Hi, our tomato growers want to stop sending people down the rows with a knapsack sprayer. I'd like a small tracked robot that drives itself along the paths and sprays the crop on both sides. It should carry 55 kg of liquid, spray at 5 bar for at least 20 minutes on one fill, and wet the leaves out to about 0.8 m on each side from a bit over a metre up. Staff must be able to re-aim the spray without tools. The growers will want the base for other jobs too, so the spraying gear has to come off as one unit without opening up either half.

The paths leave 700 mm of width. Keep it under 1.3 m long and 1.4 m high, and let it turn round on a 1.6 m headland. The floor is wet concrete and some soil, with hoses and lips of about 10 mm lying across it, and there are ramps of 20 degrees that it must climb with a full tank. It should do 1 m/s on the flat. Aim for 130 kg dry. The site charges at 48 V; I want three hours between charges, and a nameplate load of no more than 1.7 kW. The filling opening has to be the 150 mm one of ISO 9357. The emergency stop must work even if the computer has hung, and if the robot backs into somebody it must stop before anything hard reaches them.

We'd build 60 a year, at a middling price: growers will pay for something that lasts, but not for show. We're a sheet-metal and machining shop with two people on assembly. We can afford one simple mould, but no injection tools.

## Design

**Weight first, then torque**

Everything hangs on the weight, so I add it up early, as estimates: tracks and suspension 45 kg, geared motors 21, hull and bumpers 19.5, battery 20, module frame and covers 27, tank and plumbing 7, hoop and heads 3.5, electronics 6. That is 149 kg dry, over the 130 kg asked, and 204 kg with a full tank. I size the drive for 204 kg, or 2.0 kN.

On the 20 degree ramp the slope takes 684 N and rolling resistance, at 9% on soft ground, another 170 N: about 430 N a side. Turning on the spot is as hard. With 450 mm of track on concrete and a grip of 0.7, the scrubbing moment is 0.7 × 2,001 × 0.45 / 4 = 158 N m. Tracks 424 mm apart need 370 N a side for that, and 460 N with rolling. At the sprocket's 95.5 mm pitch radius, the two cases ask for 41 and 44 N m.

A 750 W servo motor gives 2.4 N m at 3,000 rpm. Through a 30:1 worm reducer at 80% that is 57 N m, or 600 N a side. Ten teeth of 60 mm pitch at 100 rpm make 1.0 m/s.

**Fitting two drives between two tracks**

With 75 mm tracks on a 700 mm path, the hull between them is 203 mm wide inside. A motor with its brake and encoder is 180 mm long, so two in line across the hull would need 360 mm before any gearbox. I lay them lengthwise and turn the corner with the worm reducers, which are 96 mm wide and fill 192 of the 203 mm. The price is the worm's 20% loss. The reducer's case also hangs 60 mm below its output axis, so the hull's floor steps down 13 mm at the tail.

The sprocket's plane lies 110 mm outside the reducer. I don't hang it on the reducer's own bearings: a C45 shaft runs in two 30205 taper roller bearings in a turned aluminium housing, which brings the overhang down to 52 mm from the outer bearing's back. The bearings also take the side thrust of a turn. A ground spacer sets their end play. With its four screws out, the sprocket turns freely on its hub, so a dead robot can be pushed home. On a ramp nothing would then brake it, so a winch line must first go on two towing eyes. Each end has a pair, ears with a 12 mm hole on the front bumper's arms and on the tail guard's; the ramp's 684 N puts 342 N on each.

For the road wheels I weigh rigid axles against springs. On a 10 mm lip a rigid wheel can end up carrying its whole side, 1 kN. A sprung wheel has a rate of about 34 N/mm, so the lip adds 340 N to the 200 N that it carries standing. I take the springs, at the cost of eight arms and dampers. Each arm swings from 5 degrees down to 14 up. From its standing place, with half a tank, a wheel can rise 14 mm; a full tank uses about 1 mm of that. The coil, of 5 mm wire with six turns on a 35 mm mean diameter, gives 24 N/mm and is squeezed 7 mm as it stands.

The arms are laser-cut 10 mm plate on 16 mm pins, which span a 6 mm inner frame and a 5 mm outer plate. Wheels and idlers are acetal, turned from solid, since moulding tools are ruled out; a 27 mm groove clears the track's guide horns. The idler's axle slides 50 mm: 14 forward, which takes up 1.3% of the 2,100 mm track, and 36 back to take the track off. A fork on the front bumper's arm stands in a groove of that axle and takes its side thrust.

**The spraying half**

The tank could be welded from stainless sheet: roughly 1 m² at 1.5 mm, near 12 kg. Rotationally moulded HDPE with a 4 mm wall weighs about 4 kg, and it is where I spend the one simple mould. It holds 62 L to the brim. The moulding may stray by 1%, so it stands between welded chocks with foam pads, under two stainless straps.

A 4 L/min diaphragm pump feeds two nozzles of 1 L/min at 5 bar; the relief valve returns the surplus through a jet that stirs the tank. So 55 L last 27 minutes. Behind each nozzle a 160 m³/h fan carries the mist. The heads are printed PA12 shells, each clamped by a star knob against a friction washer, with a pin that limits the swing to 30 degrees each way.

To hold the heads I compare a single mast with a hoop, both of 20 × 2 mm tube. Someone will pull at the top, say with 200 N. On a mast, 200 N × 858 mm over a section modulus of 464 mm³ gives 370 MPa, beyond the yield of S355. A hoop's two legs halve it to 185 MPa.

Tank, pump and electronics stand in a folded steel tray on a frame of 72 mm channels, and the space under the tray carries the drain hose and the leads. The covers are 2 mm aluminium. The hood is split behind the tank, so its rear half lifts off pump and valves with the tank full. The lid opens 65 degrees, until it meets the hoop; three friction hinges hold it with 15 N m against an estimated 11.5.

Nearly everything of our own is laser-cut, folded and welded, or turned. Printing is kept for the heads, the sensor pods and the camera bezel. Motors, reducers, tracks, dampers, battery, pump, valves, fans and sensors are bought.

**Wiring and stopping**

The 48 V, 40 Ah pack feeds both drivers through a fuse, main switch and contactor. One 12-pole plug at the rear takes supply and signals to the module. Its electronics lie in a welded tub with cable glands in the floor, and the white head closes over the tub on a foam seal. Fan leads and hoses are clipped behind the hoop.

The stop button has two contacts and no software. One drops the contactor and the sprayer's relay; the other opens the drivers' safe-torque-off loop, and the brakes close.

Reversing is held to 0.25 m/s. From there the robot runs 20 mm in the 80 ms before the brakes hold and slides 5 mm at a grip of 0.7: 25 mm on the level, against 70 mm of give in the rear foam bumper. Down the ramp it gains 0.2 m/s before the brakes hold and would need about 60 mm, so there it is held to 0.1 m/s, which takes about 30. At a grip of 0.5, as on a wet floor, those 30 mm become about 52, so stops must be measured wet before that limit is fixed. From 0.5 m/s it would need 58 mm on the level, and the heads' star knobs stand only 49 mm forward of the bumper's face. An ultrasonic sensor in the tail guard should halt it sooner.

**Building and servicing it**

The hull is welded and coated first. Then come frames, arms and wheels, the drives, the tracks with the idlers slid back, the outer plates, and last battery and deck. The module is built and leak-tested on trestles, then set on the deck. Four M8 bolts from below and the rear plug hold and feed it.

**Against the brief**

- Width, length, height: met as drawn, at about 620, 1,166 and 1,245 mm over gauge scale and harness, both bumpers, and hoop, against 700, 1,300 and 1,400. The upper rear bumper asked for below makes the length about 1,237 mm, to be checked once it is placed.
- Driving itself: not shown. Lidar, cameras and computer are drawn; the software has to be written, and tried in a row with 40 mm free on each side.
- Headland: met as drawn; the rear bumper's corners sweep a 1.35 m circle, within the 1.6 m. Those of the upper one, if it is 400 mm wide, will sweep about 1.45 m, to be checked with it.
- Ramp, turning, speed: met on paper at 41 and 44 of 57 N m, or of 49 at full speed under the drivers' power cap, and at 1.0 m/s; turning on soil, where more of the track touches, is to be tested. The climb also needs a grip of 854 / 1,880 = 0.45, which a wet ramp may not give: to be measured there before release. Standing, it tips back only with its centre of mass 225 / tan 20° = 618 mm up, if midway along; the tank's middle is at 568 and most else lower. The rear bumper hangs 165 mm above the floor and clears the ramp's foot by about 28 mm before the springs give; 20 mm lower, it would clear it by only 9. With a full tank the tail sinks there, and a touch would stop the robot, so that is to be tested.
- 10 mm lips: met on the level, with 13 mm of wheel rise left at full tank; on the ramp the lower wheels carry more, so lips there are to be tested.
- Dry mass: missed, 149 kg against 130. I see no cheap way to shed 19 kg: can you accept a little over 150?
- Liquid, pressure and spraying time: met, 55 kg at 5 bar for 27 minutes against 20. Filling opening: met, 150 mm.
- Re-aiming by hand, and module off as one unit: met as drawn; the grip on the knobs is to be tried with the upper bumper in place. Computer, stop button and charging socket leave with the module, so the bare base can't drive: what a module for another job must bring has to be worked out.
- Reach of 0.8 m: to be tested in a crop. Height: met, with the nozzles 1.18 m up.
- Nameplate load: met as a sum of ratings, 1,500 W of motor output and about 150 W of the rest, and on paper as battery load. With losses, both drives at full rated torque would take 36 A, or 1,730 W, and the rest 190 W, about 1.9 kW in all, so each driver is set to cap its drive at 740 W from the pack: 2 × 740 + 190 = 1,670 W, with the 190 W still to be measured. If they prove to be over 220, the caps must come down. 44 N m at full speed takes only 670 W a side.
- Three hours: to be tested. 180 W of rolling at 1 m/s takes about 265 W from the pack, and the rest 190 W, so 1,920 Wh should last four. Charging at 48 V: met as drawn, by a socket for an 8 A charger.
- Stop circuit: met on paper, to be tested with the tracks raised, then on the floor.
- Nothing hard reaching a person behind: missed by the bumper alone. The heads' star knobs stand only 49 mm forward of its face. On the level the robot stops in 25 mm, before they reach somebody upright, but backing down the ramp they lean out past the bumper. The rear sensor must halt it first, which is to be tested. A second foam bumper, in the same stop circuits, must stand behind the knobs, with 60 mm between for a hand. With 60 mm of foam it ends 60 + 60 − 49 = 71 mm behind the lower one. Its arm on the hoop, its lead into both circuits and a way to release it when it rests against a wall have to be worked out.
- Wet surroundings: to be tested. Price and assembly hours: not costed. Life: to be worked out for worms, bushes and tracks.

Three more weak spots remain. The front bumper is a plain tube: from 1 m/s the robot needs about 150 mm to stop, or 180 in the wet, so forward it relies on lidar and range sensors. A safety laser scanner in the nose must open both stop channels; its field has to be worked out, and it will raise the price. About 200 mm up, its beam meets a 20 degree ramp 550 mm past the foot, so it is to be tested that the ramp itself doesn't stop the robot. The hull clears the floor by 97 mm or more, but the swing arms only by 40 mm. And a change of tank means taking off the lid, both halves of the hood and the gauge.

The model that follows has neither the scanner nor the upper rear bumper yet. I won't release it until both are in.

design.py (build123d, millimetres) builds the pieces and their assembly, and ends with product, the parts list, where each made piece names the folder of its shop programs. Its other words: bodies: what moves as one, the first standing still; joins: how the copies of a body hold; joints: a tree, each at 0 in the pose drawn; stops: copies that meet at the end of a range; loops: pins that close a linkage; couples: gears, screws, belts and cables; rolls: how it runs on the floor; springs: their two ends; cables: drawn only; order: each copy with the way it comes from, and how far; show: about six seconds of the product at work; along: threaded on before the wire is fixed; carries: the load of its use; yearly: how many are made in a year; spec: the ratings, loads, sizes and flows of such a product; drives: what moves each axis; tools: tool points with their payload. Part 1 of 6:

FILE: design.py
"""Tracked greenhouse robot with a spraying module. It drives toward -y; side +1 is +x, the robot's own left."""

import math
from functools import cache

from build123d import *


SIDES = (1, -1)
THIN, SKIN, STOUT = 1.5, 2, 3  # sheet for frames, covers and plates; bends have a radius of one thickness
CLEAR = {3: 3.4, 4: 4.5, 5: 5.5, 6: 6.6, 8: 9, 10: 11, 12: 13}  # clearance holes, ISO 273
PITCH = {3: 0.5, 4: 0.7, 5: 0.8, 6: 1, 8: 1.25, 10: 1.5, 12: 1.75, 16: 1.5, 20: 1.5, 22: 1.5, 32: 1.5}
CLINCH_HOLE = {4: 5.4, 5: 6.4, 6: 8.7}
LEAD_IN = 0.5

# Track: endless rubber, 35 pitches of 60
TRACK_X, TRACK_W = 212, 75
CARCASS, TREAD, LINKS = 8, 8, 35
TREAD_L, TREAD_W = 17, 30
CORE_L, CORE_R = 26, 5  # a forged steel core lies across the track at each pitch, inside the cords; its bare saddle has round ends
WINDOW_W = 11  # the sprocket's teeth enter between the saddles, with the same side play as the horns have in the wheels
HORN_H, HORN_W, HORN_X = 14, 5, 7  # guide horns on the cores
TEETH, TOOTH_PITCH, TOOTH_H = 10, 60, 11.5
PRESSURE_ANGLE, TOOTH_PLAY, TOOTH_TIP_R = 25, 0.5, 5  # a flank meets a core's round end at this angle
SPROCKET_R = round(TEETH * TOOTH_PITCH / math.tau, 1) - CARCASS / 2
SPROCKET_Y, SPROCKET_Z, SPROCKET_T = 365, 162, 8
IDLER_Y, IDLER_Z, IDLER_R, IDLER_W = -380, 118, 91, 48
IDLER_TRAVEL = (-14, 36)  # forward to take up 1.3% of the track, back to take the track off
IDLER_HOLES, IDLER_HOLE_D, IDLER_HOLE_R = 8, 25, 50
WHEEL_YS, WHEEL_R, WHEEL_W = (-225, -75, 75, 225), 42, 60
WHEEL_Z = CARCASS + TREAD + WHEEL_R
GROOVE_W, GROOVE_DEEP = 27, 16  # room for the horns
WHEEL_BEARING = (20, 42, 12, 27)  # 6004-2RS: bore, outside, width, inner ring
WHEEL_SEAT, WHEEL_BORE, JOURNAL = 44, 36, 19.99  # a tolerance ring in each seat keeps its grip as the acetal warms, 0.17 at 60 C
WHEEL_CLIP, DRIVE_CLIP, CLIP_T, CLIP_SLOT = 19, 23.9, 1.2, 1.3  # DIN 471 grooves for 20 and 25

# Hull
HULL_X, HULL_Z, HULL_TOP = 104, 110, 295
HULL_Y, HULL_RIM = 430, 165
HULL_T, HULL_FLOOR_T = 2.5, 2
HULL_IN, HULL_FLOOR = HULL_X - HULL_T, HULL_Z + HULL_FLOOR_T
WING_X, WING_Z, FLAP_X, FLAP_Z = 226, 250, 180, 228
FRAME_T, OUTER_X, OUTER_T = 6, 253, 5
FRAME_X = HULL_X + FRAME_T
FRAME_LOW, FRAME_TOP, OUTER_LOW, OUTER_TOP = 70, 280, 72, 175
FRAME_SCREWS = ((-125, 132), (125, 132))  # y, z
STAY_D, STAY_FOOT, STAY_FOOT_T, STAY_TAPS = 32, 44, 12, (30, 24)  # two stays a side carry the outer plate; an M12 at 35 kN holds a foot shut to 210 N m
BUMPER_Y, BUMPER_Z, BUMPER_D, BUMPER_WALL, BUMPER_L = -522, 125, 25, 2, 512
BUMPER_BOLTS = ((-408, 160), (-378, 160))  # y, z
TOW_EAR, TOW_HOLE = 15, 12  # a towing eye's outer radius, and its hole for an 8 mm shackle

# Rear guard and safety bumper
TAIL_Y = HULL_Y + HULL_T
GUARD_X, GUARD_Y, GUARD_LOW, GUARD_TOP, GUARD_FLANGE = 95, 525, 222, 372, 22
GUARD_WINDOW, GUARD_WINDOW_X, GUARD_HOSE_D = (108, 56), -26, 36  # a hand reaches the switches, and a hose the cock
TAIL_BAR, TAIL_BAR_Z = 25, 195
CUSHION, CUSHION_BACK, CUSHION_SCREWS = (500, 60, 100), 14, (-150, -55, 55, 150)
REAR_SENSOR_L, REAR_GLAND_Z, RELEASE_X = 30, 220, -38

# Suspension: sizes run from the pivot toward the wheel, and up
ARM_REACH, ARM_DROP, ARM_X, ARM_T = 55, 30, 129, 10
ARM_SWING, ARM_DROOP = 14, 5  # up and down from where the arms stand with half a tank
HEEL_R, HEEL_EDGES = 19, (-26, 44)  # the heel's radius about the pivot, and the slopes of the edges that leave it
PIVOT_Z, PIVOT_D, PIVOT_TAP = WHEEL_Z + ARM_DROP, 16, 16
PIVOT_L = OUTER_X - FRAME_X
PIVOT_COLLAR, PIVOT_COLLAR_L, PIVOT_SPIGOT, PIVOT_ROOT_TAP = 30, 14, 5, 18  # an M10 at 25 kN holds the collar shut to 115 N m
HEAVY_WASHER = (10.5, 25, 4)  # DIN 7349
TUBE_D, TUBE_WALL, BUSH_D, BUSH_FLANGE = 25, 4, 18, 1
TUBE_L, TUBE_X = PIVOT_L - PIVOT_COLLAR_L - 2 * BUSH_FLANGE - 0.6, FRAME_X + (PIVOT_L + PIVOT_COLLAR_L) / 2
STUB_D, STUB_SPIGOT, STUB_TAP, STUB_NOSE = 25, 15, 25, 4
STUB_SHOULDER = TRACK_X - WHEEL_W / 2 - ARM_X - ARM_T
DAMPER_X, DAMPER_L, DAMPER_LEAN, EYE_W = 147, 125, 19, 15.6
LOWER_EYE = (50, 55)
UPPER_EYE = (LOWER_EYE[0] - DAMPER_L * math.sin(math.radians(DAMPER_LEAN)), LOWER_EYE[1] + DAMPER_L * math.cos(math.radians(DAMPER_LEAN)))
SPRING_D, SPRING_L, SPRING_TOP, SPRING_WIRE = 40, 80, 20, 5
SPRING_COILS, SPRING_FREE, DAMPER_ROD, DAMPER_COLLAR, BUMP_T = 6, 87, 10, 21, 5
SEAT_D, SEAT_T, SEAT_RECESS, SEAT_SPIGOT, SEAT_RISE = 42, 5, 2, 29, 3
POST_D, POST_L = 22, ARM_X + ARM_T - FRAME_X
SLIDE_D, SLIDE_PLAY, SLIDE_NECK = 16, 0.3, 17  # the idler axle's ends
FORK_W, FORK_PRONG, FORK_NECK, FORK_PLAY = 14, 15, 12, 0.4  # a fork on the bumper's arm stands in a groove of that axle, and takes the idler's side thrust
LUG_T, LUG_W, LUG_TAB, LUG_OUT = 10, 24, 16, 8
LUG_Y = IDLER_Y + IDLER_TRAVEL[1] + WHEEL_BEARING[0] / 2 + 5
TENSION_L = 80

# Track drive
REDUCER_W, REDUCER_BOLTS, WORM_RISE, MOTOR_FACE, RATIO = 96, 60, 50, 85, 30
REDUCER_X = HULL_IN - REDUCER_W / 2
REDUCER_FOOT, REDUCER_TOP = 60, 84  # NMRV 050: the case is 120 long and 144 high
WELL_Y, WELL_SLOPE, WELL_ROOM = 272, 30, 3  # the hull's floor steps down under the reducers
WELL_Z = SPROCKET_Z - REDUCER_FOOT - WELL_ROOM - HULL_FLOOR_T
WELL_FOOT_Y = WELL_Y + (HULL_Z - WELL_Z) / math.tan(math.radians(WELL_SLOPE))
MOTOR_SQUARE, MOTOR_PILOT, MOTOR_PCD, MOTOR_SHAFT = 80, 70, 90, 19  # 80 mm servo flange
MOTOR_L, BRAKE_L, ENCODER_L = 115, 40, 25
HOUSING_L, HOUSING_D, HOUSING_FLANGE, HOUSING_FLANGE_T, HOUSING_SPIGOT, HOUSING_BORE = 66, 66, 104, 12, 62, 46
# Two 30205 taper roller bearings, back to back, carry the overhung sprocket and the side thrust of a turn.
TAPER_BORE, TAPER_OD, TAPER_T, TAPER_B, TAPER_CW, TAPER_RI, TAPER_RO = 25, 52, 16.25, 15, 13, 1, 1  # bore, outside; widths of bearing, cone and cup; corners
TAPER_N, TAPER_ROLLER, TAPER_ANGLE, TAPER_LEAN = 16, 6.3, 13.856, 11.921  # rollers; slopes of the cup and of the rollers
TAPER_APEX, TAPER_S = -82.886, 93.196  # where the cones meet, and from there to a roller's middle
# A 30205 is up to 0.2 wider than drawn, so the cones' backs span 56.0 to 56.4 of the 57.5 between collar and circlip.
SHIM = (25.06, 35, 1.5)  # DIN 988: a pack of 1.0 to 1.6 is picked, in steps of 0.05, to fill the rest
SPACER_BORE, SPACER_D, SHAFT_RELIEF = 25.2, 31, 24.9  # the cones stop on a spacer, which is ground for 0 to 0.05 of end play
SPACER_BLANK = 26.9  # a pair needs 25.95 to 26.75
HULL_RING, HULL_RING_ROOM = (56, 2.5), 1.9  # the O-ring between housing and hull
SEAL_W, SEAL_ROOM, DRIVE_SEAT = 7, 10, 51.97
SHAFT_IN, SHAFT_SEAT, SHAFT_END_D, COLLAR_D, COLLAR_L = 32, 25.015, 24.98, 32, 27
COLLAR_X = HULL_X + HOUSING_L - SEAL_ROOM
SPACER_L = COLLAR_X - HULL_X - 2 * TAPER_B
HUB_L, HUB_D, HUB_FLANGE, HUB_FLANGE_T, HUB_PCD = 36, 44, 88, 10, 70
HUB_X = COLLAR_X + COLLAR_L
HUB_FACE = TRACK_X - SPROCKET_T / 2 - HUB_X
SHAFT_OUT, SHAFT_TAP = HUB_X + HUB_L - 0.5, 22
KEY_W, KEY_H, KEY_DEEP, HUB_KEYWAY = 8, 7, 4, 15.8  # DIN 6885 A 8 x 7
KEYS = ((66, 50), (HUB_X + 17.5, 28))  # middle x and length, in the reducer and in the hub

# Supply in the hull
BATTERY, BATTERY_Y, POLE_X, POLE_Z = (180, 360, 165), -150, 66, 125
STRAP_W, STRAP_FOOT, STRAP_HOLE = 25, 28, 17
PAD, BATTERY_PAD_T, BATTERY_PAD_AT = 40, 10, (110, 190)  # rubber pads take side loads: y from the middle, and z
TOP_PAD, TOP_PAD_IN, TOP_PAD_ROOM = (STRAP_W, 10, 5), 8, 4  # the strap squeezes a pad onto each end of the pack, with 140 N
DRIVER, DRIVER_Y = (76, 130, 36), 185
CONTACTOR, FUSE_BOX, SWITCHGEAR_X, SWITCHGEAR_Y = (46, 40, 62), (60, 44, 40), 48, -385
PRECHARGE, PRECHARGE_X = (30, 26, 40), -4
PANEL_Z, ISOLATOR_DEEP, BREAKER_DEEP = 268, 45, 34  # main switch, breaker and the module's socket stand in the hull's rear wall
PLUG_Z, PLUG_OUT = 44, 28  # the harness's angled plug
HEAD_PLUG_Z, HEAD_PLUG_OUT, HEAD_PLUG_ANGLE = 24, 24, 45  # its other plug, on the head's cheek
EAR, EAR_T = 12, 3  # the fixing ears of bought boxes

# Deck and nose
DECK_X, DECK_Y, DECK_Z, DECK_EDGE = 229, 443, 298, 20
DECK_SCREWS = [(s * 135, y) for s in SIDES for y in (-200, 200)]
MODULE_X, MODULE_YS = 150, (-400, 400)  # four M8 bolts, put in from below
MODULE_BOLTS = [(s * MODULE_X, y) for s in SIDES for y in MODULE_YS]
RAIL_SLOTS, RAIL_SLOT = (-295, -90, 90, 295), (140, 21)  # lightening slots
GASKET_T, GASKET_W, GASKET_X, RAIL_X = 2.2, 11, 120, 126  # foam, squeezed by a third to the rails' thickness
NOSE_X, NOSE_CHIN_X, NOSE_KNEE, NOSE_CHIN, NOSE_LIP_Z, NOSE_LIP, NOSE_TOP = 126, 81, 215, 174, 155, 20, 294.5
NOSE_STUDS = [(s * 55, z) for s in SIDES for z in (200, 262)]
BAR_L, BAR_H, BAR_T, BAR_Z, BAR_SCREW_X = 176, 16, 14, 286, 70

# Red module
BASE_X, BASE_Y, BASE_H = 230, 440, 72
BASE_FLANGE, BASE_SIDE_FLANGE, RIB_FLANGE, RIB_YS = 55, 20, 24, (-165, -10, 145)
TRAY_X, TRAY_Y, TRAY_Z, TRAY_TOP = 246, 424, DECK_Z + BASE_H, 519
TRAY_T = 1.2
FLOOR, TRAY_IN = TRAY_Z + TRAY_T, TRAY_X - TRAY_T
RIB_SLOT, RIB_SLOT_X = (90, 34), 145  # lightening slots
STAKE_IN, STAKE_OUT, STAKE_TOP, STAKE_DEEP = 213, 262, 560, 50
BOARD_X, BOARD_LOW, BOARD_TOP, BOARD_FLANGE = 252, 373, 510, 14
CORNER_IN, CORNER_OUT, CORNER_TOP, CORNER_NOTCH = 148, 264, 440, 360
CORNER_BOLTS = [(x, z) for x in (170, 209) for z in (335, 406)]
POD_W, POD_LOW, POD_TOP, SONAR_Z = 22, 250, 357, 325
POD_L, POD_SCREWS = 56, ((-398, 317), (-398, 345))
SONAR = (19, 24, 44)
COVER_PLAY = 1  # a side in the tray, for folding and paint
COVER_X, COVER_LOW, COVER_TOP, COVER_SCREW_Z = TRAY_IN - COVER_PLAY, 475, 714, 505
HOOD_FRONT, HOOD_REAR = -250, 290
ARCH_X, FRONT_ARCH, REAR_ARCH = 205, 670, 512  # the hood's end walls are open below, so it lifts off over hoses and leads
HOOD_SEAM = 155  # behind tank and gauge: the rear half unscrews and lifts off pump and valves alone, with the tank full
SEAM_LAP, SEAM_LOW, SEAM_SCREWS = 22, 530, [(HOOD_SEAM + 11, z) for z in (550, 695)]
CHEEK_SCREWS, HOOD_SCREWS = (-355, -275), (-210, 60, 190, 260)  # y
HARNESS_Y, HARNESS_LOW, HARNESS_TOP = -300, 338, 537

# White head
FACE_Y, CHIN_Z, BROW_Z, BROW_X, BROW_TOP_X = TRAY_T + COVER_PLAY - TRAY_Y, 611, 638, 255, 246
CHIN_SLOPE, BROW_LEAN = 60, 15  # from upright
HEAD_END = HOOD_FRONT - 3  # what runs off the lid drains through this gap
BROW_Y = FACE_Y - (BROW_Z - CHIN_Z) * math.tan(math.radians(CHIN_SLOPE))
CROWN_Y = BROW_Y + (COVER_TOP - BROW_Z) * math.tan(math.radians(BROW_LEAN))
LAMP_X, LAMP_Z, LAMP, LENS = 177, 677, (105, 27), (60, 17)
BEZEL, BEZEL_BOX, BEZEL_SCREW_X, CAMERA_X, EYE_X = (152, 42, 3), (132, 30, 25), 71.5, 17, -46
CAMERA, EYE = (90, 25, 24), (30, 22, 20)
CAMERA_DOWN, CAMERA_TAPS, EYE_TAPS = 15, 22.5, 11.5  # with 58 degrees of view the floor is seen from 0.7 m on
CAMERA_WAY, CAMERA_RING, CAMERA_RING_ROOM = 13, (14, 1.5), 1.1  # a USB-C plug passes, and an O-ring seals round it
KEY_Z, BUTTON, STUB_AERIAL, BEACON = 537, (93, 15), (-83, 23), (178, -425)
AERIALS = ((-37, -425, 180), (-182, -425, 72), (-140, -405, 108))  # x, y and the way that the whip leans
LOW_AERIAL, AERIAL_L, AERIAL_LEAN, LOW_AERIAL_LEAN = (-60, -385, 180), 80, 57, 76
STOP_Z, VENT_Y, VENT_Z, VENT = 642, -368, 588, (84, 50, 6)

# Lid and lidar
LID_TOP, LID_CREASE, LID_BEVEL = 812, 752, 50
LID_RUN = (LID_TOP - LID_CREASE) / math.tan(math.radians(LID_BEVEL))
LID_GRIP, LID_GRIP_Y = (90, 16), -125  # a notch for the fingers
HINGES_AT, HINGE_PITCH, HINGE_PIN, HINGE_T = (110, 0, -110), 36, 8, 7  # 3 x 5 N m hold the open lid against its 11.5 N m
BOX_RAIL = (20, 30, 2, 0.5)  # box rails, welded in both ends of hood and lid, take the hinges' torque and the latches' pull
BOX_RAIL_YS = (HOOD_FRONT + SKIN + BOX_RAIL[0] / 2, HOOD_REAR - SKIN - BOX_RAIL[0] / 2)
LID_GAP, PEG_X, PEG_D, PEG_H, PEG_FOOT, PEG_TAP = 1, 205, 10, 12, 18, 12  # the lid rests on two pegs' shoulders, with its edge clear of the hood's
PEG_SHOULDER = HINGE_PITCH - BOX_RAIL[1]
LATCH_Y, LATCH_W, LATCH_H, LATCH_SCREW_X, LATCH_OPEN = -205, 16, 11, 15, 60  # a draw latch on each side pulls it down on them
LATCH_PIN, LATCH_CATCH, LATCH_FOOT_T = (-42, 7), 14, 2  # up from the hood's edge, and out from its wall
LIDAR_D, LIDAR_BASE, LIDAR_WINDOW, LIDAR_CAP, LIDAR_PLATE = 100, 18, 37, 16, (160, 110, 10)
LIDAR_Y, LIDAR_SCREWS, LIDAR_WAY = -40, 56, (200, 600)  # its lowest beam, 15 degrees down, clears the lid's front edge

# Liquid
TANK, TANK_Y, TANK_R, TANK_WALL = (456, 370, 394), -30, 25, 4  # 62 L to the brim
FLUTE_X, FLUTE_Y, FLUTE_R, FLUTE_DEEP = 85, 55, 12, 5  # grooves that stiffen the walls
LONG_FLUTE_X, LONG_FLUTE_L = 160, 250  # those in roof and floor end short, so that liquid runs round them
NECK_D, NECK_H, NECK_Y, NECK_EDGE, MOUTH_D = 212, 14, -70, 6, 150  # the mouth is ISO 9357's
FILLER_D, FILLER_H, FILLER_PITCH, FILLER_FLANGE, FILLER_T, FILLER_PCD = 168, 20, 4, 200, 4, 188
CAP_GAP, CAP_SKIRT, BASKET_H = 2.4, 12, 110
SUMP_D, SUMP_H, SUMP_Y, SUMP_HOLE = 92, 20, 68, 118
SMALL_PORT, LARGE_PORT, SLEEVE_T = 19, 25, 3  # the tank's holes; a stem squeezes the wall of the sleeve in them by a sixth
TANK_STRAP_X, LANCE, LEVEL_SWITCH = 120, (-10, 100), (60, 90)
PICKUP_D, PICKUP_OFF, PICKUP_GAP = 12, 26, 5  # the rigid dip tube ends in the sump, behind the drain and just off the floor
PICKUP_L = TANK[2] + SUMP_H - TANK_WALL - PICKUP_GAP
DIP, FLOAT, FLOAT_RISE = 380, (7.6, 17, 24), 10  # how far lance and probe reach down; the float passes its sleeve
CHOCK_H, CHOCK_FLANGE, CHOCK_PAD_AT = 70, 25, (165, 45)  # a channel across the tray at each end of the tank
TANK_PAD_T, CHOCK_PAD_T, TANK_PAD_AT = 20, 10, (90, 418)  # foam pads take up the 1% by which the moulding strays
CHOCK_GAP, STRAP_GAP, STRAP_RISE = 7, 5, 8  # from the tank to a chock, and to a strap's leg and top
GAUGE_X, GAUGE_LOW, GAUGE_TOP, GAUGE_D, SCALE_X, SCALE_LOW, SCALE_TOP = 287, 432, 732, 15, 312, 402, 752
GAUGE_Y, SCALE_TICK, SCALE_SCREWS, SCALE_STAY_Z = 100, 31, (412, 436), 698  # a tick for each 5 L
SCALE_Y = GAUGE_Y + 15  # the gauge rides on the tank alone, 5 clear of scale, tray and lid
PUMP_X, PUMP_Y, PUMP_Z, PUMP_FEET = -60, 240, 40, (80, 74)
MANIFOLD, MANIFOLD_X, MANIFOLD_Y, VALVE_PITCH = (140, 36, 30), 135, 236, 30
STRAINER, STRAINER_X, STRAINER_Z, STRAINER_OFF, BOWL_H = (60, 40, 34), 70, 490, 32, 60  # it hangs on the tray's rear wall, in the open
COCK_PLUG, COCK_L, BARB_D, BARB_BORE = 20, 52, 13, 10
HOSE_D, THIN_LEAD = 8, 3.5

# Hoop and heads
HOOP_R, HOOP_D, HOOP_Z, CROSSBAR_D, CROSSBAR_Z = 155, 20, 1080, 14, 850
HOOP_Y, HOOP_WALL = 372, 2  # 200 N at the top is half of the tube's yield
FOOT, FOOT_T, FOOT_BOLTS, FOOT_HOLE = (70, 96), 6, (50, 76), 17  # each row of bolts lies beside a web
CLIP_ZS = (770, 960)
HEAD_D, HEAD_L, HEAD_EDGE, HEAD_BACK, HEAD_UP = 140, 65, 22, 147, 19
HEAD_WALL, HEAD_PIVOT, HEAD_PAD, HEAD_SWING = 3, 12, 5, 30
BOSS_D, BOSS_L, FRICTION_T, SLEEVE_D, SLEEVE_WALL, STUD_D = 24, 12, 1.5, 16, 2.5, 10
STUD_L, STUD_THREAD, STUD_FLAT, STUD_FLAT_L = 174, 24, 3.8, 22  # the flat keys the knob's washer, so a pushed head can't undo its knob
PIN_D, PIN_L, PIN_AT, PIN_OUT = 3, 16, 8.5, 6.5  # the stop pin, which runs in a slot of the head
NOZZLE_AT, NOZZLE_D, NOZZLE_H = 36, 34, 18
NOZZLE_SEAT = 9
FAN_S, FAN_T, FAN_P, FAN_BORE, FAN_HUB, FAN_Z, GUARD_T = 92, 25, 82.5, 88.2, 37, 48.5, 3  # 92 mm fan

# Electronics
# They lie in a welded tub. The white head, closed on five sides, is its lid: it laps over the tub's rim, on a foam seal.
TUB_GAP, TUB_TOP, TUB_SEAL, TUB_SEAL_Z = 4.2, 495, (6, 10), 482
SHELF, SHELF_Y, BUFFER_H = (2 * (COVER_X - SKIN - TUB_GAP), HEAD_END - FACE_Y - 2 * (SKIN + TUB_GAP), STOUT), (FACE_Y + HEAD_END) / 2, 20
SHELF_TOP = FLOOR + BUFFER_H + STOUT
BUFFERS = [(s * 198, SHELF_Y + e * 63) for s in SIDES for e in SIDES]
COMPUTER, COMPUTER_AT = (150, 110, 52), (-154, SHELF_Y)  # its sockets look along +x, with 77 free for plugs and bends
COMPUTER_SOCKETS = [((k - 2.5) * 17, z) for z in (14, 32) for k in range(6)]  # y, z
CONVERTER, CONVERTERS_AT = (34, 100, 30), ((138, SHELF_Y), (174, SHELF_Y))
TERMINALS, TERMINALS_AT = (36, 50, 36), (213, SHELF_Y)
RADIO, RADIO_AT, IMU, IMU_AT = (28, 36, 20), (24, -398), (24, 24, 14), (86, -398)
PCB, PCB_AT, PCB_HOLES, STANDOFF_H = (120, 84, 1.6), (58, -310), (110, 74), 10
SOCKET_PITCH, SOCKET_ROW = 13, 34  # keyed sockets along the board's long edges
SOCKET_ROWS = {1: ("pump", "left valve", "right valve", "left fan", "right fan", "left lamp", "right lamp", "status lamp"), -1: ("stop", "start", "hull", "flowmeter", "level", "left range", "right range", "supply")}
SOCKETS = {name: ((k - 3.5) * SOCKET_PITCH, e * SOCKET_ROW) for e, row in SOCKET_ROWS.items() for k, name in enumerate(row)}
SOCKETS |= {"contactor check": (-24, 4), "pressure": (-11, 4)}
USB_AT = (-28, -12)  # the module's socket on the board
WAY_D, LANE_X, TRUNK_X = 25, 65, -3  # through the ribs run the drain hose, the trunk and the harness, side by side
SHELF_WAYS = [(TRUNK_X + 33 * k, -369) for k in range(3)]  # for the trunk, the lidar's lead and the range sensors'
DISTRIBUTOR, DISTRIBUTOR_AT, LIDAR_RISER = (50, 100, 20), (-41, 364), (42, 364)  # the sprayer's leads plug in here, in the open
OUTLETS = dict(zip(("pump", "level", "flowmeter", "pressure", "right fan", "left fan", "right valve", "left valve"), [((k - 1.5) * 24, e * 13) for e in (-1, 1) for k in range(4)]))
LEAD_PLUG_H = 40

X, Y, Z = Vector(1, 0, 0), Vector(0, 1, 0), Vector(0, 0, 1)
UP = (Align.CENTER, Align.CENTER, Align.MIN)
CUT = Mode.SUBTRACT


# Features that many pieces share

def rod(d, z0, z1, mode=Mode.ADD, at=Plane.XY):
    with Locations(at.offset(z0)):
        Cylinder(d / 2, z1 - z0, align=UP, mode=mode)


def block(x0, x1, y0, y1, z0, z1, mode=Mode.ADD):
    with Locations(((x0 + x1) / 2, (y0 + y1) / 2, (z0 + z1) / 2)):
        Box(abs(x1 - x0), abs(y1 - y0), abs(z1 - z0), mode=mode)


def holes(d, spots, way=Z, reach=5):
    """Holes along way, reaching as far to either side of each spot."""
    with Locations(*[Plane(spot, z_dir=way) for spot in spots]):
        Cylinder(d / 2, 2 * reach, mode=CUT)


def tapped(d, deep, at):
    """A blind thread that runs down from the plane, drilled three pitches deeper."""
    core, floor = d - PITCH[d], deep + 3 * PITCH[d]
    point = core / 2 * math.tan(math.radians(20))
    rod(d, -deep, 0, CUT, at)
    rod(core, -floor, 0, CUT, at)
    with Locations(at.offset(-floor - point)):
        Cone(0, core / 2, point, align=UP, mode=CUT)


def rims(part, d, *heights):
    """The round edges of that diameter at those heights."""
    return [e for e in part.edges().filter_by(GeomType.CIRCLE) if abs(2 * e.radius - d) < 0.002 and any(abs(e.arc_center.Z - z) < 0.002 for z in heights)]


def square(w, h=None):
    return [(a * w / 2, b * (h or w) / 2) for a in SIDES for b in SIDES]


def ring_of(r, count, start=0):
    return [(r * math.cos(a), r * math.sin(a)) for a in (math.radians(start + 360 * k / count) for k in range(count))]


def mirrored(half):
    return [*half, *[(-x, y) for x, y in reversed(half)]]


def setback(t, angle=90, r=None):
    """From the outside corner of a bend to where its flat begins."""
    return ((r or t) + t) * math.tan(math.radians(abs(angle)) / 2)


def flat(plane, corners, t):
    extrude(plane * Face(Wire.make_polygon(corners)), t, dir=plane.z_dir)


def flange(plane, a, b, angle, t, length, tip=None, r=None):
    """Bends a flange off the edge a-b of the flat on plane; it goes off to the left of that edge, and up if the angle is positive.
    Its flat is length long and tip wide at the end. Gives the flat's plane, with the origin in the middle of its root."""
    a, b, up, r = plane.from_local_coords(a), plane.from_local_coords(b), plane.z_dir, r or t
    along, root = (b - a).normalized(), (b - a).length
    hinge = Axis(a + up * (t + r if angle > 0 else -r), along if angle > 0 else -along)
    revolve(Face(Wire.make_polygon([a, b, b + up * t, a + up * t])), hinge, abs(angle))
    turn = lambda v: v.rotate(Axis((0, 0, 0), hinge.direction), abs(angle))
    leaf = Plane(hinge.position + turn((a + b) / 2 - hinge.position), along, turn(up))
    flat(leaf, mirrored([(root / 2, 0), ((tip or root) / 2, length)]), t)
    return leaf


def lip(leaf, width, length, angle, t, more, tip=None, r=None):
    """A further flange at the end of a flange."""
    return flange(leaf, (-width / 2, length), (width / 2, length), angle, t, more, tip, r)


def sides_of(w, h):
    """A centred rectangle's edges at +y, +x, -y and -x, each with the outside on its left."""
    corners = [(-w / 2, h / 2), (w / 2, h / 2), (w / 2, -h / 2), (-w / 2, -h / 2)]
    return list(zip(corners, corners[1:] + corners[:1]))


def web(plane, w, h, t):
    flat(plane, [a for a, _ in sides_of(w, h)], t)
    return sides_of(w, h)


# Standard parts

def socket(af, top, deep):
    extrude(Plane.XY.offset(top) * Face(Wire.make_polygon(ring_of(af / math.sqrt(3), 6))), deep, dir=-Z, mode=CUT)


def hexagon(af, z0, z1):
    extrude(Plane.XY.offset(z0) * Face(Wire.make_polygon(ring_of(af / math.sqrt(3), 6))), z1 - z0, dir=Z)


FLATS = {3: 5.5, 4: 7, 5: 8, 6: 10, 8: 13, 10: 16, 12: 18}
HEX_KEY = {3: 2, 4: 2.5, 5: 3, 6: 4, 8: 5, 10: 6}


@cache
def make_standard(name):
    """A screw, nut or stud by its standard's name, such as ISO7380 M6x12."""
    kind, size = name.split()
    d, length = (float(v) for v in (size.lstrip("M") + "x0").split("x")[:2])
    with BuildPart() as part:
        if kind in ("ISO4762", "ISO7380", "ISO4017", "ISO10642"):
            rod(d, -length, 0)
        if kind == "ISO4762":
            rod({3: 5.5, 4: 7, 5: 8.5, 6: 10, 8: 13}[d], 0, d)
            socket(0.8 * d, d, 0.55 * d)
        elif kind == "TAPPING":
            with BuildSketch(Plane.XZ):
                Polygon((0, -length), (0.1 * d, -length), (d / 2, 0.8 * d - length), (d / 2, 0), (0.95 * d, 0), (0.95 * d, 0.48 * d), (0.62 * d, 0.83 * d), (0, 0.83 * d), align=None)
            revolve(axis=Axis.Z)
            socket(2.5, 0.83 * d, 0.4 * d)
        elif kind == "ISO7380":
            head = 1.9 * d if d < 6 else 1.75 * d
            with Locations((0, 0, 0)):
                Cone(head / 2, 0.3 * head, 0.55 * d, align=UP)
            socket(HEX_KEY[d], 0.55 * d, 0.35 * d)
        elif kind == "ISO10642":
            with Locations((0, 0, -0.62 * d)):
                Cone(d / 2, 1.12 * d, 0.62 * d, align=UP)
            socket(HEX_KEY[d], 0, 0.35 * d)
        elif kind == "ISO4017":
            hexagon(FLATS[d], 0, {6: 4, 8: 5.3, 10: 6.4, 12: 7.5}[d])
        elif kind in ("ISO4032", "ISO10511"):
            high = {3: 2.4, 4: 3.2, 5: 4.7, 6: 5.2, 8: 6.8, 12: 10.8}[d]
            hexagon(FLATS[d], 0, high)
            if kind == "ISO10511":
                rod(0.94 * FLATS[d], high, high + max(0.3 * d, 1.6))
            rod(d, -1, 2 * d, CUT)
        elif kind == "CLINCH":
            rod(CLINCH_HOLE[d], -0.9, 0)
            rod({4: 7.9, 5: 8.7, 6: 11}[d], 0, {4: 2, 5: 2, 6: 4}[d])
            rod(d, -1, d, CUT)
        elif kind == "STUD":
            rod(d, 0, length)
        elif kind == "STANDOFF":
            rod(4.2, 0, length)
            rod(d, 0, length, CUT)
    return part.part


@cache
def make_ring(bore, outside, width):
    """A washer, or one ring of a bearing."""
    with BuildPart() as ring:
        rod(outside, 0, width)
        rod(bore, 0, width, CUT)
    return ring.part


def make_o_ring(bore, cord):
    with BuildPart() as ring:
        Torus((bore + cord) / 2, cord / 2)
    return ring.part


def make_tolerance_ring():
    tight = 0.06
    return make_ring(WHEEL_BEARING[1] - tight, WHEEL_SEAT + tight, WHEEL_BEARING[2])


def make_inner_ring(bore, outside, width, split):
    return make_ring(bore, split, width)


def make_outer_ring(bore, outside, width, split):
    return make_ring(split + 0.6, outside, width)


def make_drive_bearing_outer():
    """The cup of a 30205; its back lies on z = 0."""
    slope = math.tan(math.radians(TAPER_ANGLE))
    with BuildPart() as ring:
        Cylinder(TAPER_OD / 2, TAPER_CW, align=UP)
        fillet(ring.edges().filter_by(GeomType.CIRCLE).sort_by(Axis.Z)[0], TAPER_RO)
        Cone(0.04 - TAPER_APEX * slope, 0.04 + (TAPER_CW - TAPER_APEX) * slope, TAPER_CW, align=UP, mode=CUT)
    return ring.part


def make_drive_bearing_inner():
    """The cone with its rollers and cage; its back lies at the bearing's full width."""
    half = math.radians(TAPER_ANGLE - TAPER_LEAN)  # the roller's own taper
    slope = math.tan(math.radians(TAPER_LEAN) - half)
    long = 0.68 * TAPER_B
    low, high = TAPER_T - 0.87 * TAPER_B, TAPER_T - 0.19 * TAPER_B  # the raceway lies between two ribs
    r_low, r_high = (low - TAPER_APEX) * slope + 0.05, (high - TAPER_APEX) * slope + 0.05
    cage = (TAPER_BORE + TAPER_OD) / 4 + 0.2 * TAPER_ROLLER
    flare = 0.41 * TAPER_B * math.tan(math.radians(TAPER_LEAN))
    with BuildPart() as ring:
        with Locations((0, 0, (low + high) / 2)):
            Cone(cage - flare, cage + flare, 0.82 * TAPER_B)
            Cone(cage - flare - 0.12 * TAPER_ROLLER, cage + flare - 0.12 * TAPER_ROLLER, 0.82 * TAPER_B, mode=CUT)
        with Locations(*[Rot(0, 0, 360 * k / TAPER_N) * Pos(0, 0, TAPER_APEX) * Rot(0, TAPER_LEAN, 0) * Pos(0, 0, TAPER_S) for k in range(TAPER_N)]):
            Cone((TAPER_S - long / 2) * math.tan(half), (TAPER_S + long / 2) * math.tan(half), long)
        with BuildSketch(Plane.XZ):
            Polygon((TAPER_BORE / 2, TAPER_T - TAPER_B), (r_low + 0.12 * TAPER_ROLLER, TAPER_T - TAPER_B), (r_low + 0.12 * TAPER_ROLLER, low), (r_low, low), (r_high, high),
                    (r_high + 0.35 * TAPER_ROLLER, high), (r_high + 0.35 * TAPER_ROLLER, TAPER_T), (TAPER_BORE / 2, TAPER_T), align=None)
        revolve(axis=Axis.Z)
        fillet(ring.edges().filter_by(GeomType.CIRCLE).group_by(Axis.Z)[-1].sort_by(SortBy.RADIUS)[0], TAPER_RI)
    return ring.part


@cache
def make_panel_nut(d, flats, high):
    with BuildPart() as nut:
        hexagon(flats, 0, high)
        rod(d, 0, high, CUT)
    return nut.part


def make_circlip(groove):
    """DIN 471, sprung into its groove."""
    with BuildPart() as clip:
        with BuildSketch():
            with Locations((0, 0.5)):
                Circle(groove / 2 + 2.1)
            with Locations((0, -groove / 2 - 1)):
                RectangleRounded(12, 5, 1)
                Rectangle(3.6, 8, mode=CUT)
            Circle(groove / 2, mode=CUT)
            with Locations(*[(s * 3.8, -groove / 2 - 1.4) for s in SIDES]):
                Circle(1, mode=CUT)
        extrude(amount=CLIP_T)
    return clip.part


def make_key(length):
    with BuildPart() as key:
        with BuildSketch():
            SlotOverall(length, KEY_W)
        extrude(amount=KEY_H)
    return key.part


def make_bush():
    """Flanged plain bush 16 x 18 x 12; pressed in, its bore is E10."""
    with BuildPart() as bush:
        rod(BUSH_D, -11, 0)
        rod(24, 0, BUSH_FLANGE)
        chamfer(rims(bush, BUSH_D, -11), LEAD_IN)
        rod(PIVOT_D + 0.07, -11, BUSH_FLANGE, CUT)
    return bush.part


def make_shoulder_screw():
    """ISO 7379, 10 x 16, M8."""
    with BuildPart() as screw:
        rod(8, -13, -2.8)
        rod(6.25, -2.8, 0)
        rod(10, 0, 16)
        rod(16, 16, 23)
        socket(5, 23, 4.2)
    return screw.part


def make_shaft_seal():
    """32 x 52 x 7 with a dust lip; the air side lies on z = 0."""
    r, outside = COLLAR_D / 2, TAPER_OD / 2
    with BuildPart() as seal:
        with BuildSketch(Plane.XZ):
            Polygon((r + 1.5, 0), (outside, 0), (outside, SEAL_W), (outside - 2.5, SEAL_W), (outside - 2.5, 2), (r + 2.5, 2), (r + 2.5, 6.5), (r + 1.5, 6.5), (r, 5.2), (r, 4.8), (r + 1.4, 2), (r, 0.7), (r, 0.3), align=None)
        revolve(axis=Axis.Z)
    return seal.part


@cache
def make_grommet(hole, bore, t):
    with BuildPart() as grommet:
        rod(hole + 4, 0, 1.5)
        rod(hole + 2, -t - 1.5, -t)
        fillet(grommet.edges().filter_by(GeomType.CIRCLE), 0.6)
        rod(hole, -t, 0)
        rod(bore, -t - 2, 2, CUT)
    return grommet.part


def make_gland(d, bore):
    with BuildPart() as gland:
        rod(d, -10, 0)
        hexagon(d + 4, 0, 5)
        rod(d + 3, 5, 18)
        fillet(rims(gland, d + 3, 18), 4)
        rod(bore, -10, 18, CUT)
    return gland.part


def make_tube_plug():
    with BuildPart() as plug:
        rod(BUMPER_D, 0, 4)
        fillet(rims(plug, BUMPER_D, 4), 1.6)
        rod(18.6, -13, 0)
        for k in range(1, 5):
            rod(BUMPER_D - 2 * BUMPER_WALL + 0.08, -2.8 * k, 0.9 - 2.8 * k)  # a rib, 23.5 when free, as it lies folded in the tube
        rod(15.4, -13, 0, CUT)
    return plug.part


@cache
def make_box_unit(w, length, high, screw, fins=0):
    """A bought unit in a case, with a fixing ear at each end of its length."""
    with BuildPart() as unit:
        Box(w, length, high, align=UP)
        fillet(unit.edges().filter_by(Axis.Z), 3)
        if fins:
            with Locations((0, 0, high)), GridLocations(w / (fins + 1), 0, fins, 1):
                Box(0.5 * w / (fins + 1), length, 10, mode=CUT)
        Box(min(w - 8, 40), length + 2 * EAR, EAR_T, align=UP)
        holes(CLEAR[screw], ears((w, length), (0, 0)))
    return unit.part


def ears(size, at):
    return [(at[0], at[1] + s * (size[1] + EAR) / 2) for s in SIDES]


# Running gear. Plates are drawn with x along the robot and y up.

def stations():
    """For each road wheel: its side, the way from pivot to wheel, and the pivot's y."""
    return [(s, math.copysign(1, y), y - math.copysign(ARM_REACH, y)) for s in SIDES for y in WHEEL_YS]


PIVOTS = [(y, PIVOT_Z) for _, _, y in stations()[:4]]
POSTS = [(y + e * UPPER_EYE[0], PIVOT_Z + UPPER_EYE[1]) for _, e, y in stations()[:4]]
HOUSING_SCREWS = [(SPROCKET_Y + a, SPROCKET_Z + b) for a, b in square(REDUCER_BOLTS)]


def track_run():
    """Round the track: for each wheel that bends it, the centre, the radius, and the angles at which the track arrives and leaves."""
    wheels = [((SPROCKET_Y, SPROCKET_Z), SPROCKET_R), ((IDLER_Y, IDLER_Z), IDLER_R), ((WHEEL_YS[0], WHEEL_Z), WHEEL_R), ((WHEEL_YS[-1], WHEEL_Z), WHEEL_R)]
    leave = [math.atan2(b[1] - a[1], b[0] - a[0]) - math.acos((ra - rb) / math.dist(a, b)) for (a, ra), (b, rb) in zip(wheels, wheels[1:] + wheels[:1])]
    return [(Vector(c), r, leave[k - 1], leave[k - 1] + (leave[k] - leave[k - 1]) % math.tau) for k, (c, r) in enumerate(wheels)]


def on_circle(centre, r, angle):
    return centre + Vector(math.cos(angle), math.sin(angle)) * r


def track_line(out):
    """The closed line that lies so far outside the track's running face."""
    run, edges = track_run(), []
    for (c, r, a, b), (c2, r2, a2, _) in zip(run, run[1:] + run[:1]):
        edges.append(Edge.make_three_point_arc(*[on_circle(c, r + out, v) for v in (a, (a + b) / 2, b)]))
        edges.append(Edge.make_line(on_circle(c, r + out, b), on_circle(c2, r2 + out, a2)))
    return Wire(edges)


def track_spots(count, phase):
    """Even places on the pitch line, from the sprocket's rearmost tooth on, with x along the line and y toward the wheels."""
    line = track_line(CARCASS / 2)
    tooth = -track_run()[0][2] * (SPROCKET_R + CARCASS / 2) / line.length
    steps = [(tooth + (k + phase) / count) % 1 for k in range(count)]
    return [Plane(line.position_at(u), line.tangent_at(u), Z).location for u in steps]


def make_track():
    # Rubber, cords and the 35 cores of 46 g are vulcanised together, and drawn as one body
    end = CORE_L / 2 - CORE_R
    band = lambda inner, outer: Face(track_line(outer), [track_line(inner)])
    with BuildPart() as track:
        extrude(band(0, CARCASS), TRACK_W / 2, both=True)
        with BuildSketch():
            with Locations(*track_spots(LINKS, 0)):
                Rectangle(TOOTH_PITCH - 2 * end, 3 * CARCASS)
            with Locations(*[at for e in SIDES for at in track_spots(LINKS, 0.5 + e * end / TOOTH_PITCH)]):
                Circle(CORE_R, mode=CUT)
        extrude(amount=WINDOW_W / 2, both=True, mode=CUT)
        for s in SIDES:
            with BuildSketch(Plane.XY.offset(s * TRACK_W / 2)):
                with Locations(*track_spots(2 * LINKS, 0.5 + 0.25 * s)):
                    Rectangle(TREAD_L, 4 * TREAD)
                add(band(CARCASS / 2, CARCASS + TREAD), mode=Mode.INTERSECT)
            extrude(amount=TREAD_W, dir=Z * -s)
            with BuildSketch(Plane.XY.offset(s * HORN_X)):
                with Locations(*track_spots(LINKS, 0.5)):
                    Polygon(*mirrored([(CORE_L / 2, 1), (6, CARCASS / 2 + HORN_H)]), align=None)
            extrude(amount=HORN_W, dir=Z * s)
    return track.part


def twin_wheel(r, width):
    rod(2 * r, 0, width)
    rod(2 * r, (width - GROOVE_W) / 2, (width + GROOVE_W) / 2, CUT)
    rod(2 * (r - GROOVE_DEEP), 0, width)
    rod(WHEEL_BORE, 0, width, CUT)
    rod(WHEEL_SEAT, 0, WHEEL_BEARING[2], CUT)
    rod(WHEEL_SEAT, width - WHEEL_BEARING[2], width, CUT)


def make_road_wheel():
    with BuildPart() as wheel:
        twin_wheel(WHEEL_R, WHEEL_W)
        chamfer(rims(wheel, 2 * WHEEL_R, 0, WHEEL_W), 2)
        chamfer(rims(wheel, WHEEL_SEAT, 0, WHEEL_W), LEAD_IN)
    return wheel.part


def make_idler():
    with BuildPart() as wheel:
        twin_wheel(IDLER_R, IDLER_W)
        chamfer(rims(wheel, 2 * IDLER_R, 0, IDLER_W), 2)
        chamfer(rims(wheel, WHEEL_SEAT, 0, IDLER_W), LEAD_IN)
        holes(IDLER_HOLE_D, ring_of(IDLER_HOLE_R, IDLER_HOLES), reach=IDLER_W)
    return wheel.part


def clip_groove(groove, z):
    rod(2 * groove, z, z + CLIP_SLOT, CUT)
    rod(groove, z, z + CLIP_SLOT)


def make_stub_axle():
    """z = 0 bears on the arm."""
    end = STUB_SHOULDER + WHEEL_W + STUB_NOSE
    with BuildPart() as axle:
        rod(STUB_SPIGOT, 1 - ARM_T, 0)
        rod(STUB_D, 0, STUB_SHOULDER)
        rod(JOURNAL, STUB_SHOULDER, end)
        chamfer(rims(axle, JOURNAL, end) + rims(axle, STUB_SPIGOT, 1 - ARM_T), LEAD_IN)
        tapped(10, STUB_TAP, Plane((0, 0, 1 - ARM_T), X, -Z))
        clip_groove(WHEEL_CLIP, STUB_SHOULDER + WHEEL_W)
    return axle.part


IDLER_SHOULDER = TRACK_X - IDLER_W / 2 - FRAME_X
IDLER_ENDS, FORK_GROOVE = (2 * FORK_PLAY - FRAME_T, PIVOT_L + OUTER_T), (-FORK_PLAY, FRAME_T + FORK_PLAY)


def make_idler_axle():
    """z = 0 lies in the track frame's outer face; the ends slide in the plates' slots, and the groove in the fork."""
    inner, outer = IDLER_ENDS
    with BuildPart() as axle:
        rod(SLIDE_D, inner, outer)
        rod(JOURNAL, inner, PIVOT_L - SLIDE_PLAY)
        rod(STUB_D, SLIDE_NECK, IDLER_SHOULDER)
        rod(STUB_D, *FORK_GROOVE, CUT)
        rod(FORK_NECK, *FORK_GROOVE)
        chamfer(rims(axle, SLIDE_D, outer) + rims(axle, JOURNAL, inner, *FORK_GROOVE, PIVOT_L - SLIDE_PLAY), LEAD_IN)
        clip_groove(WHEEL_CLIP, IDLER_SHOULDER + IDLER_W)
    return axle.part


def make_pivot_pin():
    """The collar bears on the track frame at z = 0, and the spigot finds its hole."""
    with BuildPart() as pin:
        rod(PIVOT_D, -PIVOT_SPIGOT, PIVOT_L)
        rod(PIVOT_COLLAR, 0, PIVOT_COLLAR_L)
        chamfer(rims(pin, PIVOT_D, -PIVOT_SPIGOT, PIVOT_L), LEAD_IN)
        tapped(8, PIVOT_TAP, Plane.XY.offset(PIVOT_L))
        tapped(10, PIVOT_ROOT_TAP, Plane((0, 0, -PIVOT_SPIGOT), X, -Z))
    return pin.part


def make_plate_stay():
    """The foot bears on the track frame at z = 0."""
    with BuildPart() as stay:
        rod(STAY_FOOT, 0, STAY_FOOT_T)
        rod(STAY_D, 0, PIVOT_L)
        chamfer(rims(stay, STAY_D, PIVOT_L) + rims(stay, STAY_FOOT, 0, STAY_FOOT_T), LEAD_IN)
        tapped(12, STAY_TAPS[0], Plane((0, 0, 0), X, -Z))
        tapped(10, STAY_TAPS[1], Plane.XY.offset(PIVOT_L))
    return stay.part


def make_arm_tube():
    with BuildPart() as tube:
        rod(TUBE_D, -TUBE_L / 2, TUBE_L / 2)
        rod(BUSH_D, -TUBE_L / 2, TUBE_L / 2, CUT)  # H7 for the bushes
        chamfer(rims(tube, BUSH_D, -TUBE_L / 2, TUBE_L / 2), LEAD_IN)
    return tube.part


def make_swing_arm():
    """The middle two arms stand back to back; their heels are round about the pivots, so they stay 2 apart at any swing."""
    low, high = HEEL_EDGES
    heel = swung((-HEEL_R / math.sin(math.radians(high - low) / 2), 0), (low + high) / 2)
    toe, top = ARM_REACH + 16, LOWER_EYE[1] + 13
    with BuildPart() as arm:
        with BuildSketch() as outline:
            Polygon((heel.X, heel.Y), (toe, heel.Y + (toe - heel.X) * math.tan(math.radians(low))), (ARM_REACH + 10, top), (heel.X + (top - heel.Y) / math.tan(math.radians(high)), top), align=None)
            fillet(outline.vertices().sort_by(Axis.X)[1:], 12)
            fillet(outline.vertices().sort_by(Axis.X)[0], HEEL_R)
            Circle(TUBE_D / 2 + 0.1, mode=CUT)
            with Locations((ARM_REACH, -ARM_DROP)):
                Circle(STUB_SPIGOT / 2 + 0.1, mode=CUT)
            with Locations((ARM_REACH - 12, 12)):
                Circle(14, mode=CUT)
            with Locations(LOWER_EYE):
                Circle(4, mode=CUT)  # M8
        extrude(amount=ARM_T / 2, both=True)
    return arm.part


def make_damper_post():
    with BuildPart() as post:
        rod(POST_D, 0, POST_L)
        chamfer(rims(post, POST_D, 0, POST_L), LEAD_IN)
        rod(8, 0, POST_L, CUT)  # M8 from both ends
    return post.part


def swung(point, angle):
    return Vector(point).rotate(Axis.Z, angle)


DAMPER_STROKE = DAMPER_L - (Vector(UPPER_EYE) - swung(LOWER_EYE, ARM_SWING)).length
DAMPER_SAG = (Vector(UPPER_EYE) - swung(LOWER_EYE, -ARM_DROOP)).length - DAMPER_L
SEAT_AT = SPRING_TOP + SPRING_L
DAMPER_END = DAMPER_STROKE - SEAT_AT + SEAT_RISE + BUMP_T


def damper_eye(z):
    rod(22, -EYE_W / 2, EYE_W / 2, at=Plane((0, 0, z), z_dir=X))
    holes(10.06, [(0, 0, z)], X, EYE_W)

def make_damper_body():
    """Hangs from its eye at the origin."""
    end = DAMPER_END
    with BuildPart() as body:
        rod(15, -16, -6)
        rod(SEAT_D, -SPRING_TOP, -16)
        rod(28, -SPRING_TOP - 6, -SPRING_TOP)
        rod(24, end, -SPRING_TOP)
        rod(20, end + 6, -SPRING_TOP - 6, CUT)
        rod(DAMPER_ROD + 0.1, end, end + 6, CUT)
        damper_eye(0)
    return body.part


def make_damper_rod():
    piston, collar = DAMPER_END + 6 + DAMPER_SAG, SEAT_RECESS - SEAT_AT - SEAT_T
    with BuildPart() as ram:
        rod(19.9, piston, piston + 8)
        rod(DAMPER_ROD, collar, piston)
        rod(DAMPER_COLLAR, collar - 4, collar)
        block(-DAMPER_ROD / 2, DAMPER_ROD / 2, 0, 9, collar, collar + 3)  # this nose stands in the seat's slot
        rod(15, 6 - DAMPER_L, collar)
        damper_eye(-DAMPER_L)
    return ram.part


def make_spring():
    # 24 N/mm, 170 N as it stands: the damper is a fifth into its 20 of stroke when dry, and a third with a full tank.
    return make_ring(SPRING_D - 2 * SPRING_WIRE, SPRING_D, SPRING_L)


def make_spring_seat():
    """Slips over the rod from the side; the spring then presses it down on the rod's collar."""
    with BuildPart() as seat:
        rod(SEAT_D, 0, SEAT_T)
        rod(SEAT_SPIGOT, SEAT_T, SEAT_T + SEAT_RISE)
        rod(DAMPER_COLLAR + 0.2, 0, SEAT_RECESS, CUT)
        chamfer(rims(seat, SEAT_SPIGOT, SEAT_T + SEAT_RISE) + rims(seat, SEAT_D, 0), LEAD_IN)
        with BuildSketch():
            SlotCenterPoint((0, SEAT_D / 2), (0, 0), DAMPER_ROD + 0.5)
        extrude(amount=SEAT_T + SEAT_RISE, mode=CUT)
    return seat.part


def idler_guide(d, high):
    """In a plate's sketch: the axle's slot, the lug's notch, and from the lug's face on a window for a spanner on lock nut and screw."""
    with Locations((IDLER_Y + sum(IDLER_TRAVEL) / 2, IDLER_Z)):
        SlotCenterToCenter(IDLER_TRAVEL[1] - IDLER_TRAVEL[0] - SLIDE_PLAY, d + SLIDE_PLAY, mode=CUT)
    with Locations((LUG_Y + LUG_T / 2, IDLER_Z)):
        Rectangle(LUG_T + 0.2, LUG_TAB + 0.2, mode=CUT)
    with Locations((LUG_Y + LUG_T + 38, IDLER_Z + 4)):
        RectangleRounded(76, high, 3, mode=CUT)


def make_track_frame():
    with BuildPart() as frame:
        with BuildSketch() as outline:
            Polygon((1 - HULL_Y, 90), (-250, 90), (-195, FRAME_LOW), (195, FRAME_LOW), (290, HULL_Z - 2), (HULL_Y - 1, HULL_Z - 2), (HULL_Y - 1, 218), (290, 218), (198, FRAME_TOP), (-198, FRAME_TOP), (-290, 178), (1 - HULL_Y, 178), align=None)
            fillet(outline.vertices(), 12)
            with Locations(*[(s * 104, 212) for s in SIDES]):
                RectangleRounded(112, 100, 14, mode=CUT)
            with Locations((0, 178)):
                RectangleRounded(60, 120, 14, mode=CUT)
            with Locations((245, 165)):
                RectangleRounded(96, 76, 14, mode=CUT)
            with Locations((-205, 180)):
                RectangleRounded(50, 70, 14, mode=CUT)
            idler_guide(JOURNAL, 40)
        extrude(amount=FRAME_T / 2, both=True)
        holes(CLEAR[8], [*POSTS, *HOUSING_SCREWS, *BUMPER_BOLTS])
        holes(CLEAR[12], FRAME_SCREWS)
        holes(PIVOT_D + 0.2, PIVOTS)
        holes(HOUSING_SPIGOT + 0.3, [(SPROCKET_Y, SPROCKET_Z)])
    return frame.part


def make_outer_plate():
    with BuildPart() as plate:
        with BuildSketch() as outline:
            Polygon((-420, 92), (-330, OUTER_LOW), (205, OUTER_LOW), (260, 130), (215, OUTER_TOP), (-385, OUTER_TOP), (-420, 144), align=None)
            fillet(outline.vertices(), 12)
            for y, length in ((-190, 70), (0, 200), (190, 70)):
                with Locations((y, 130)):
                    SlotOverall(length, 48, mode=CUT)
            idler_guide(SLIDE_D, 52)
        extrude(amount=OUTER_T / 2, both=True)
        holes(CLEAR[8], PIVOTS)
        holes(CLEAR[10], FRAME_SCREWS)
    return plate.part


def make_tension_lug():
    """y = 0 lies on the plate; the tab finds its place in the mortise."""
    with BuildPart() as lug:
        with BuildSketch():
            Polygon(*mirrored([(LUG_TAB / 2, -2), (LUG_TAB / 2, 0), (LUG_W / 2, 0), (LUG_W / 2, 2 * LUG_OUT - 4), (LUG_W / 2 - 4, 2 * LUG_OUT)]), align=None)
            with Locations((0, LUG_OUT)):
                Circle(4, mode=CUT)  # M8
        extrude(amount=LUG_T / 2, both=True)
    return lug.part


# Track drive

def make_sprocket():
    """Tooth 1 points along x. The cores' saddles lie on the roots and the flanks push their round ends, steel on steel."""
    half = 180 / TEETH * (1 - (CORE_L - 2 * CORE_R) / TOOTH_PITCH)
    push = swung((0, 1), half - PRESSURE_ANGLE)
    touch, flank = swung((SPROCKET_R + CARCASS / 2, 0), half) - push * (CORE_R + TOOTH_PLAY), swung(push, -90)
    root, tip = touch - flank * CARCASS, touch + flank * 2 * TOOTH_H
    with BuildPart() as sprocket:
        with BuildSketch() as outline:
            Circle(SPROCKET_R)
            with PolarLocations(0, TEETH):
                Polygon((root.X, -root.Y), (tip.X, -tip.Y), (tip.X, tip.Y), (root.X, root.Y), align=None)
            Circle(SPROCKET_R + TOOTH_H, mode=Mode.INTERSECT)
            fillet([v for v in outline.vertices() if Vector(v).length > SPROCKET_R + 1 and abs(v.Y) > 1], TOOTH_TIP_R)
            fillet([v for v in outline.vertices() if Vector(v).length < SPROCKET_R + 1], 2)
        extrude(amount=SPROCKET_T)
        holes(HUB_D + 0.3, [(0, 0)], reach=SPROCKET_T)
        holes(CLEAR[8], ring_of(HUB_PCD / 2, 4, 45), reach=SPROCKET_T)
        holes(32, ring_of(66, TEETH), reach=SPROCKET_T)
    return sprocket.part


def make_sprocket_hub():
    with BuildPart() as hub:
        rod(HUB_D, 0, HUB_L)
        rod(HUB_FLANGE, HUB_FACE - HUB_FLANGE_T, HUB_FACE)
        rod(TAPER_BORE, 0, HUB_L, CUT)  # H7
        chamfer(rims(hub, HUB_D, 0, HUB_L) + rims(hub, TAPER_BORE, 0, HUB_L), LEAD_IN)
        block(0, HUB_KEYWAY, -KEY_W / 2, KEY_W / 2, 0, HUB_L, CUT)
        holes(8, ring_of(HUB_PCD / 2, 4, 45), reach=HUB_L)  # M8
    return hub.part


CLIP_X = HULL_X - SHIM[2] - CLIP_T
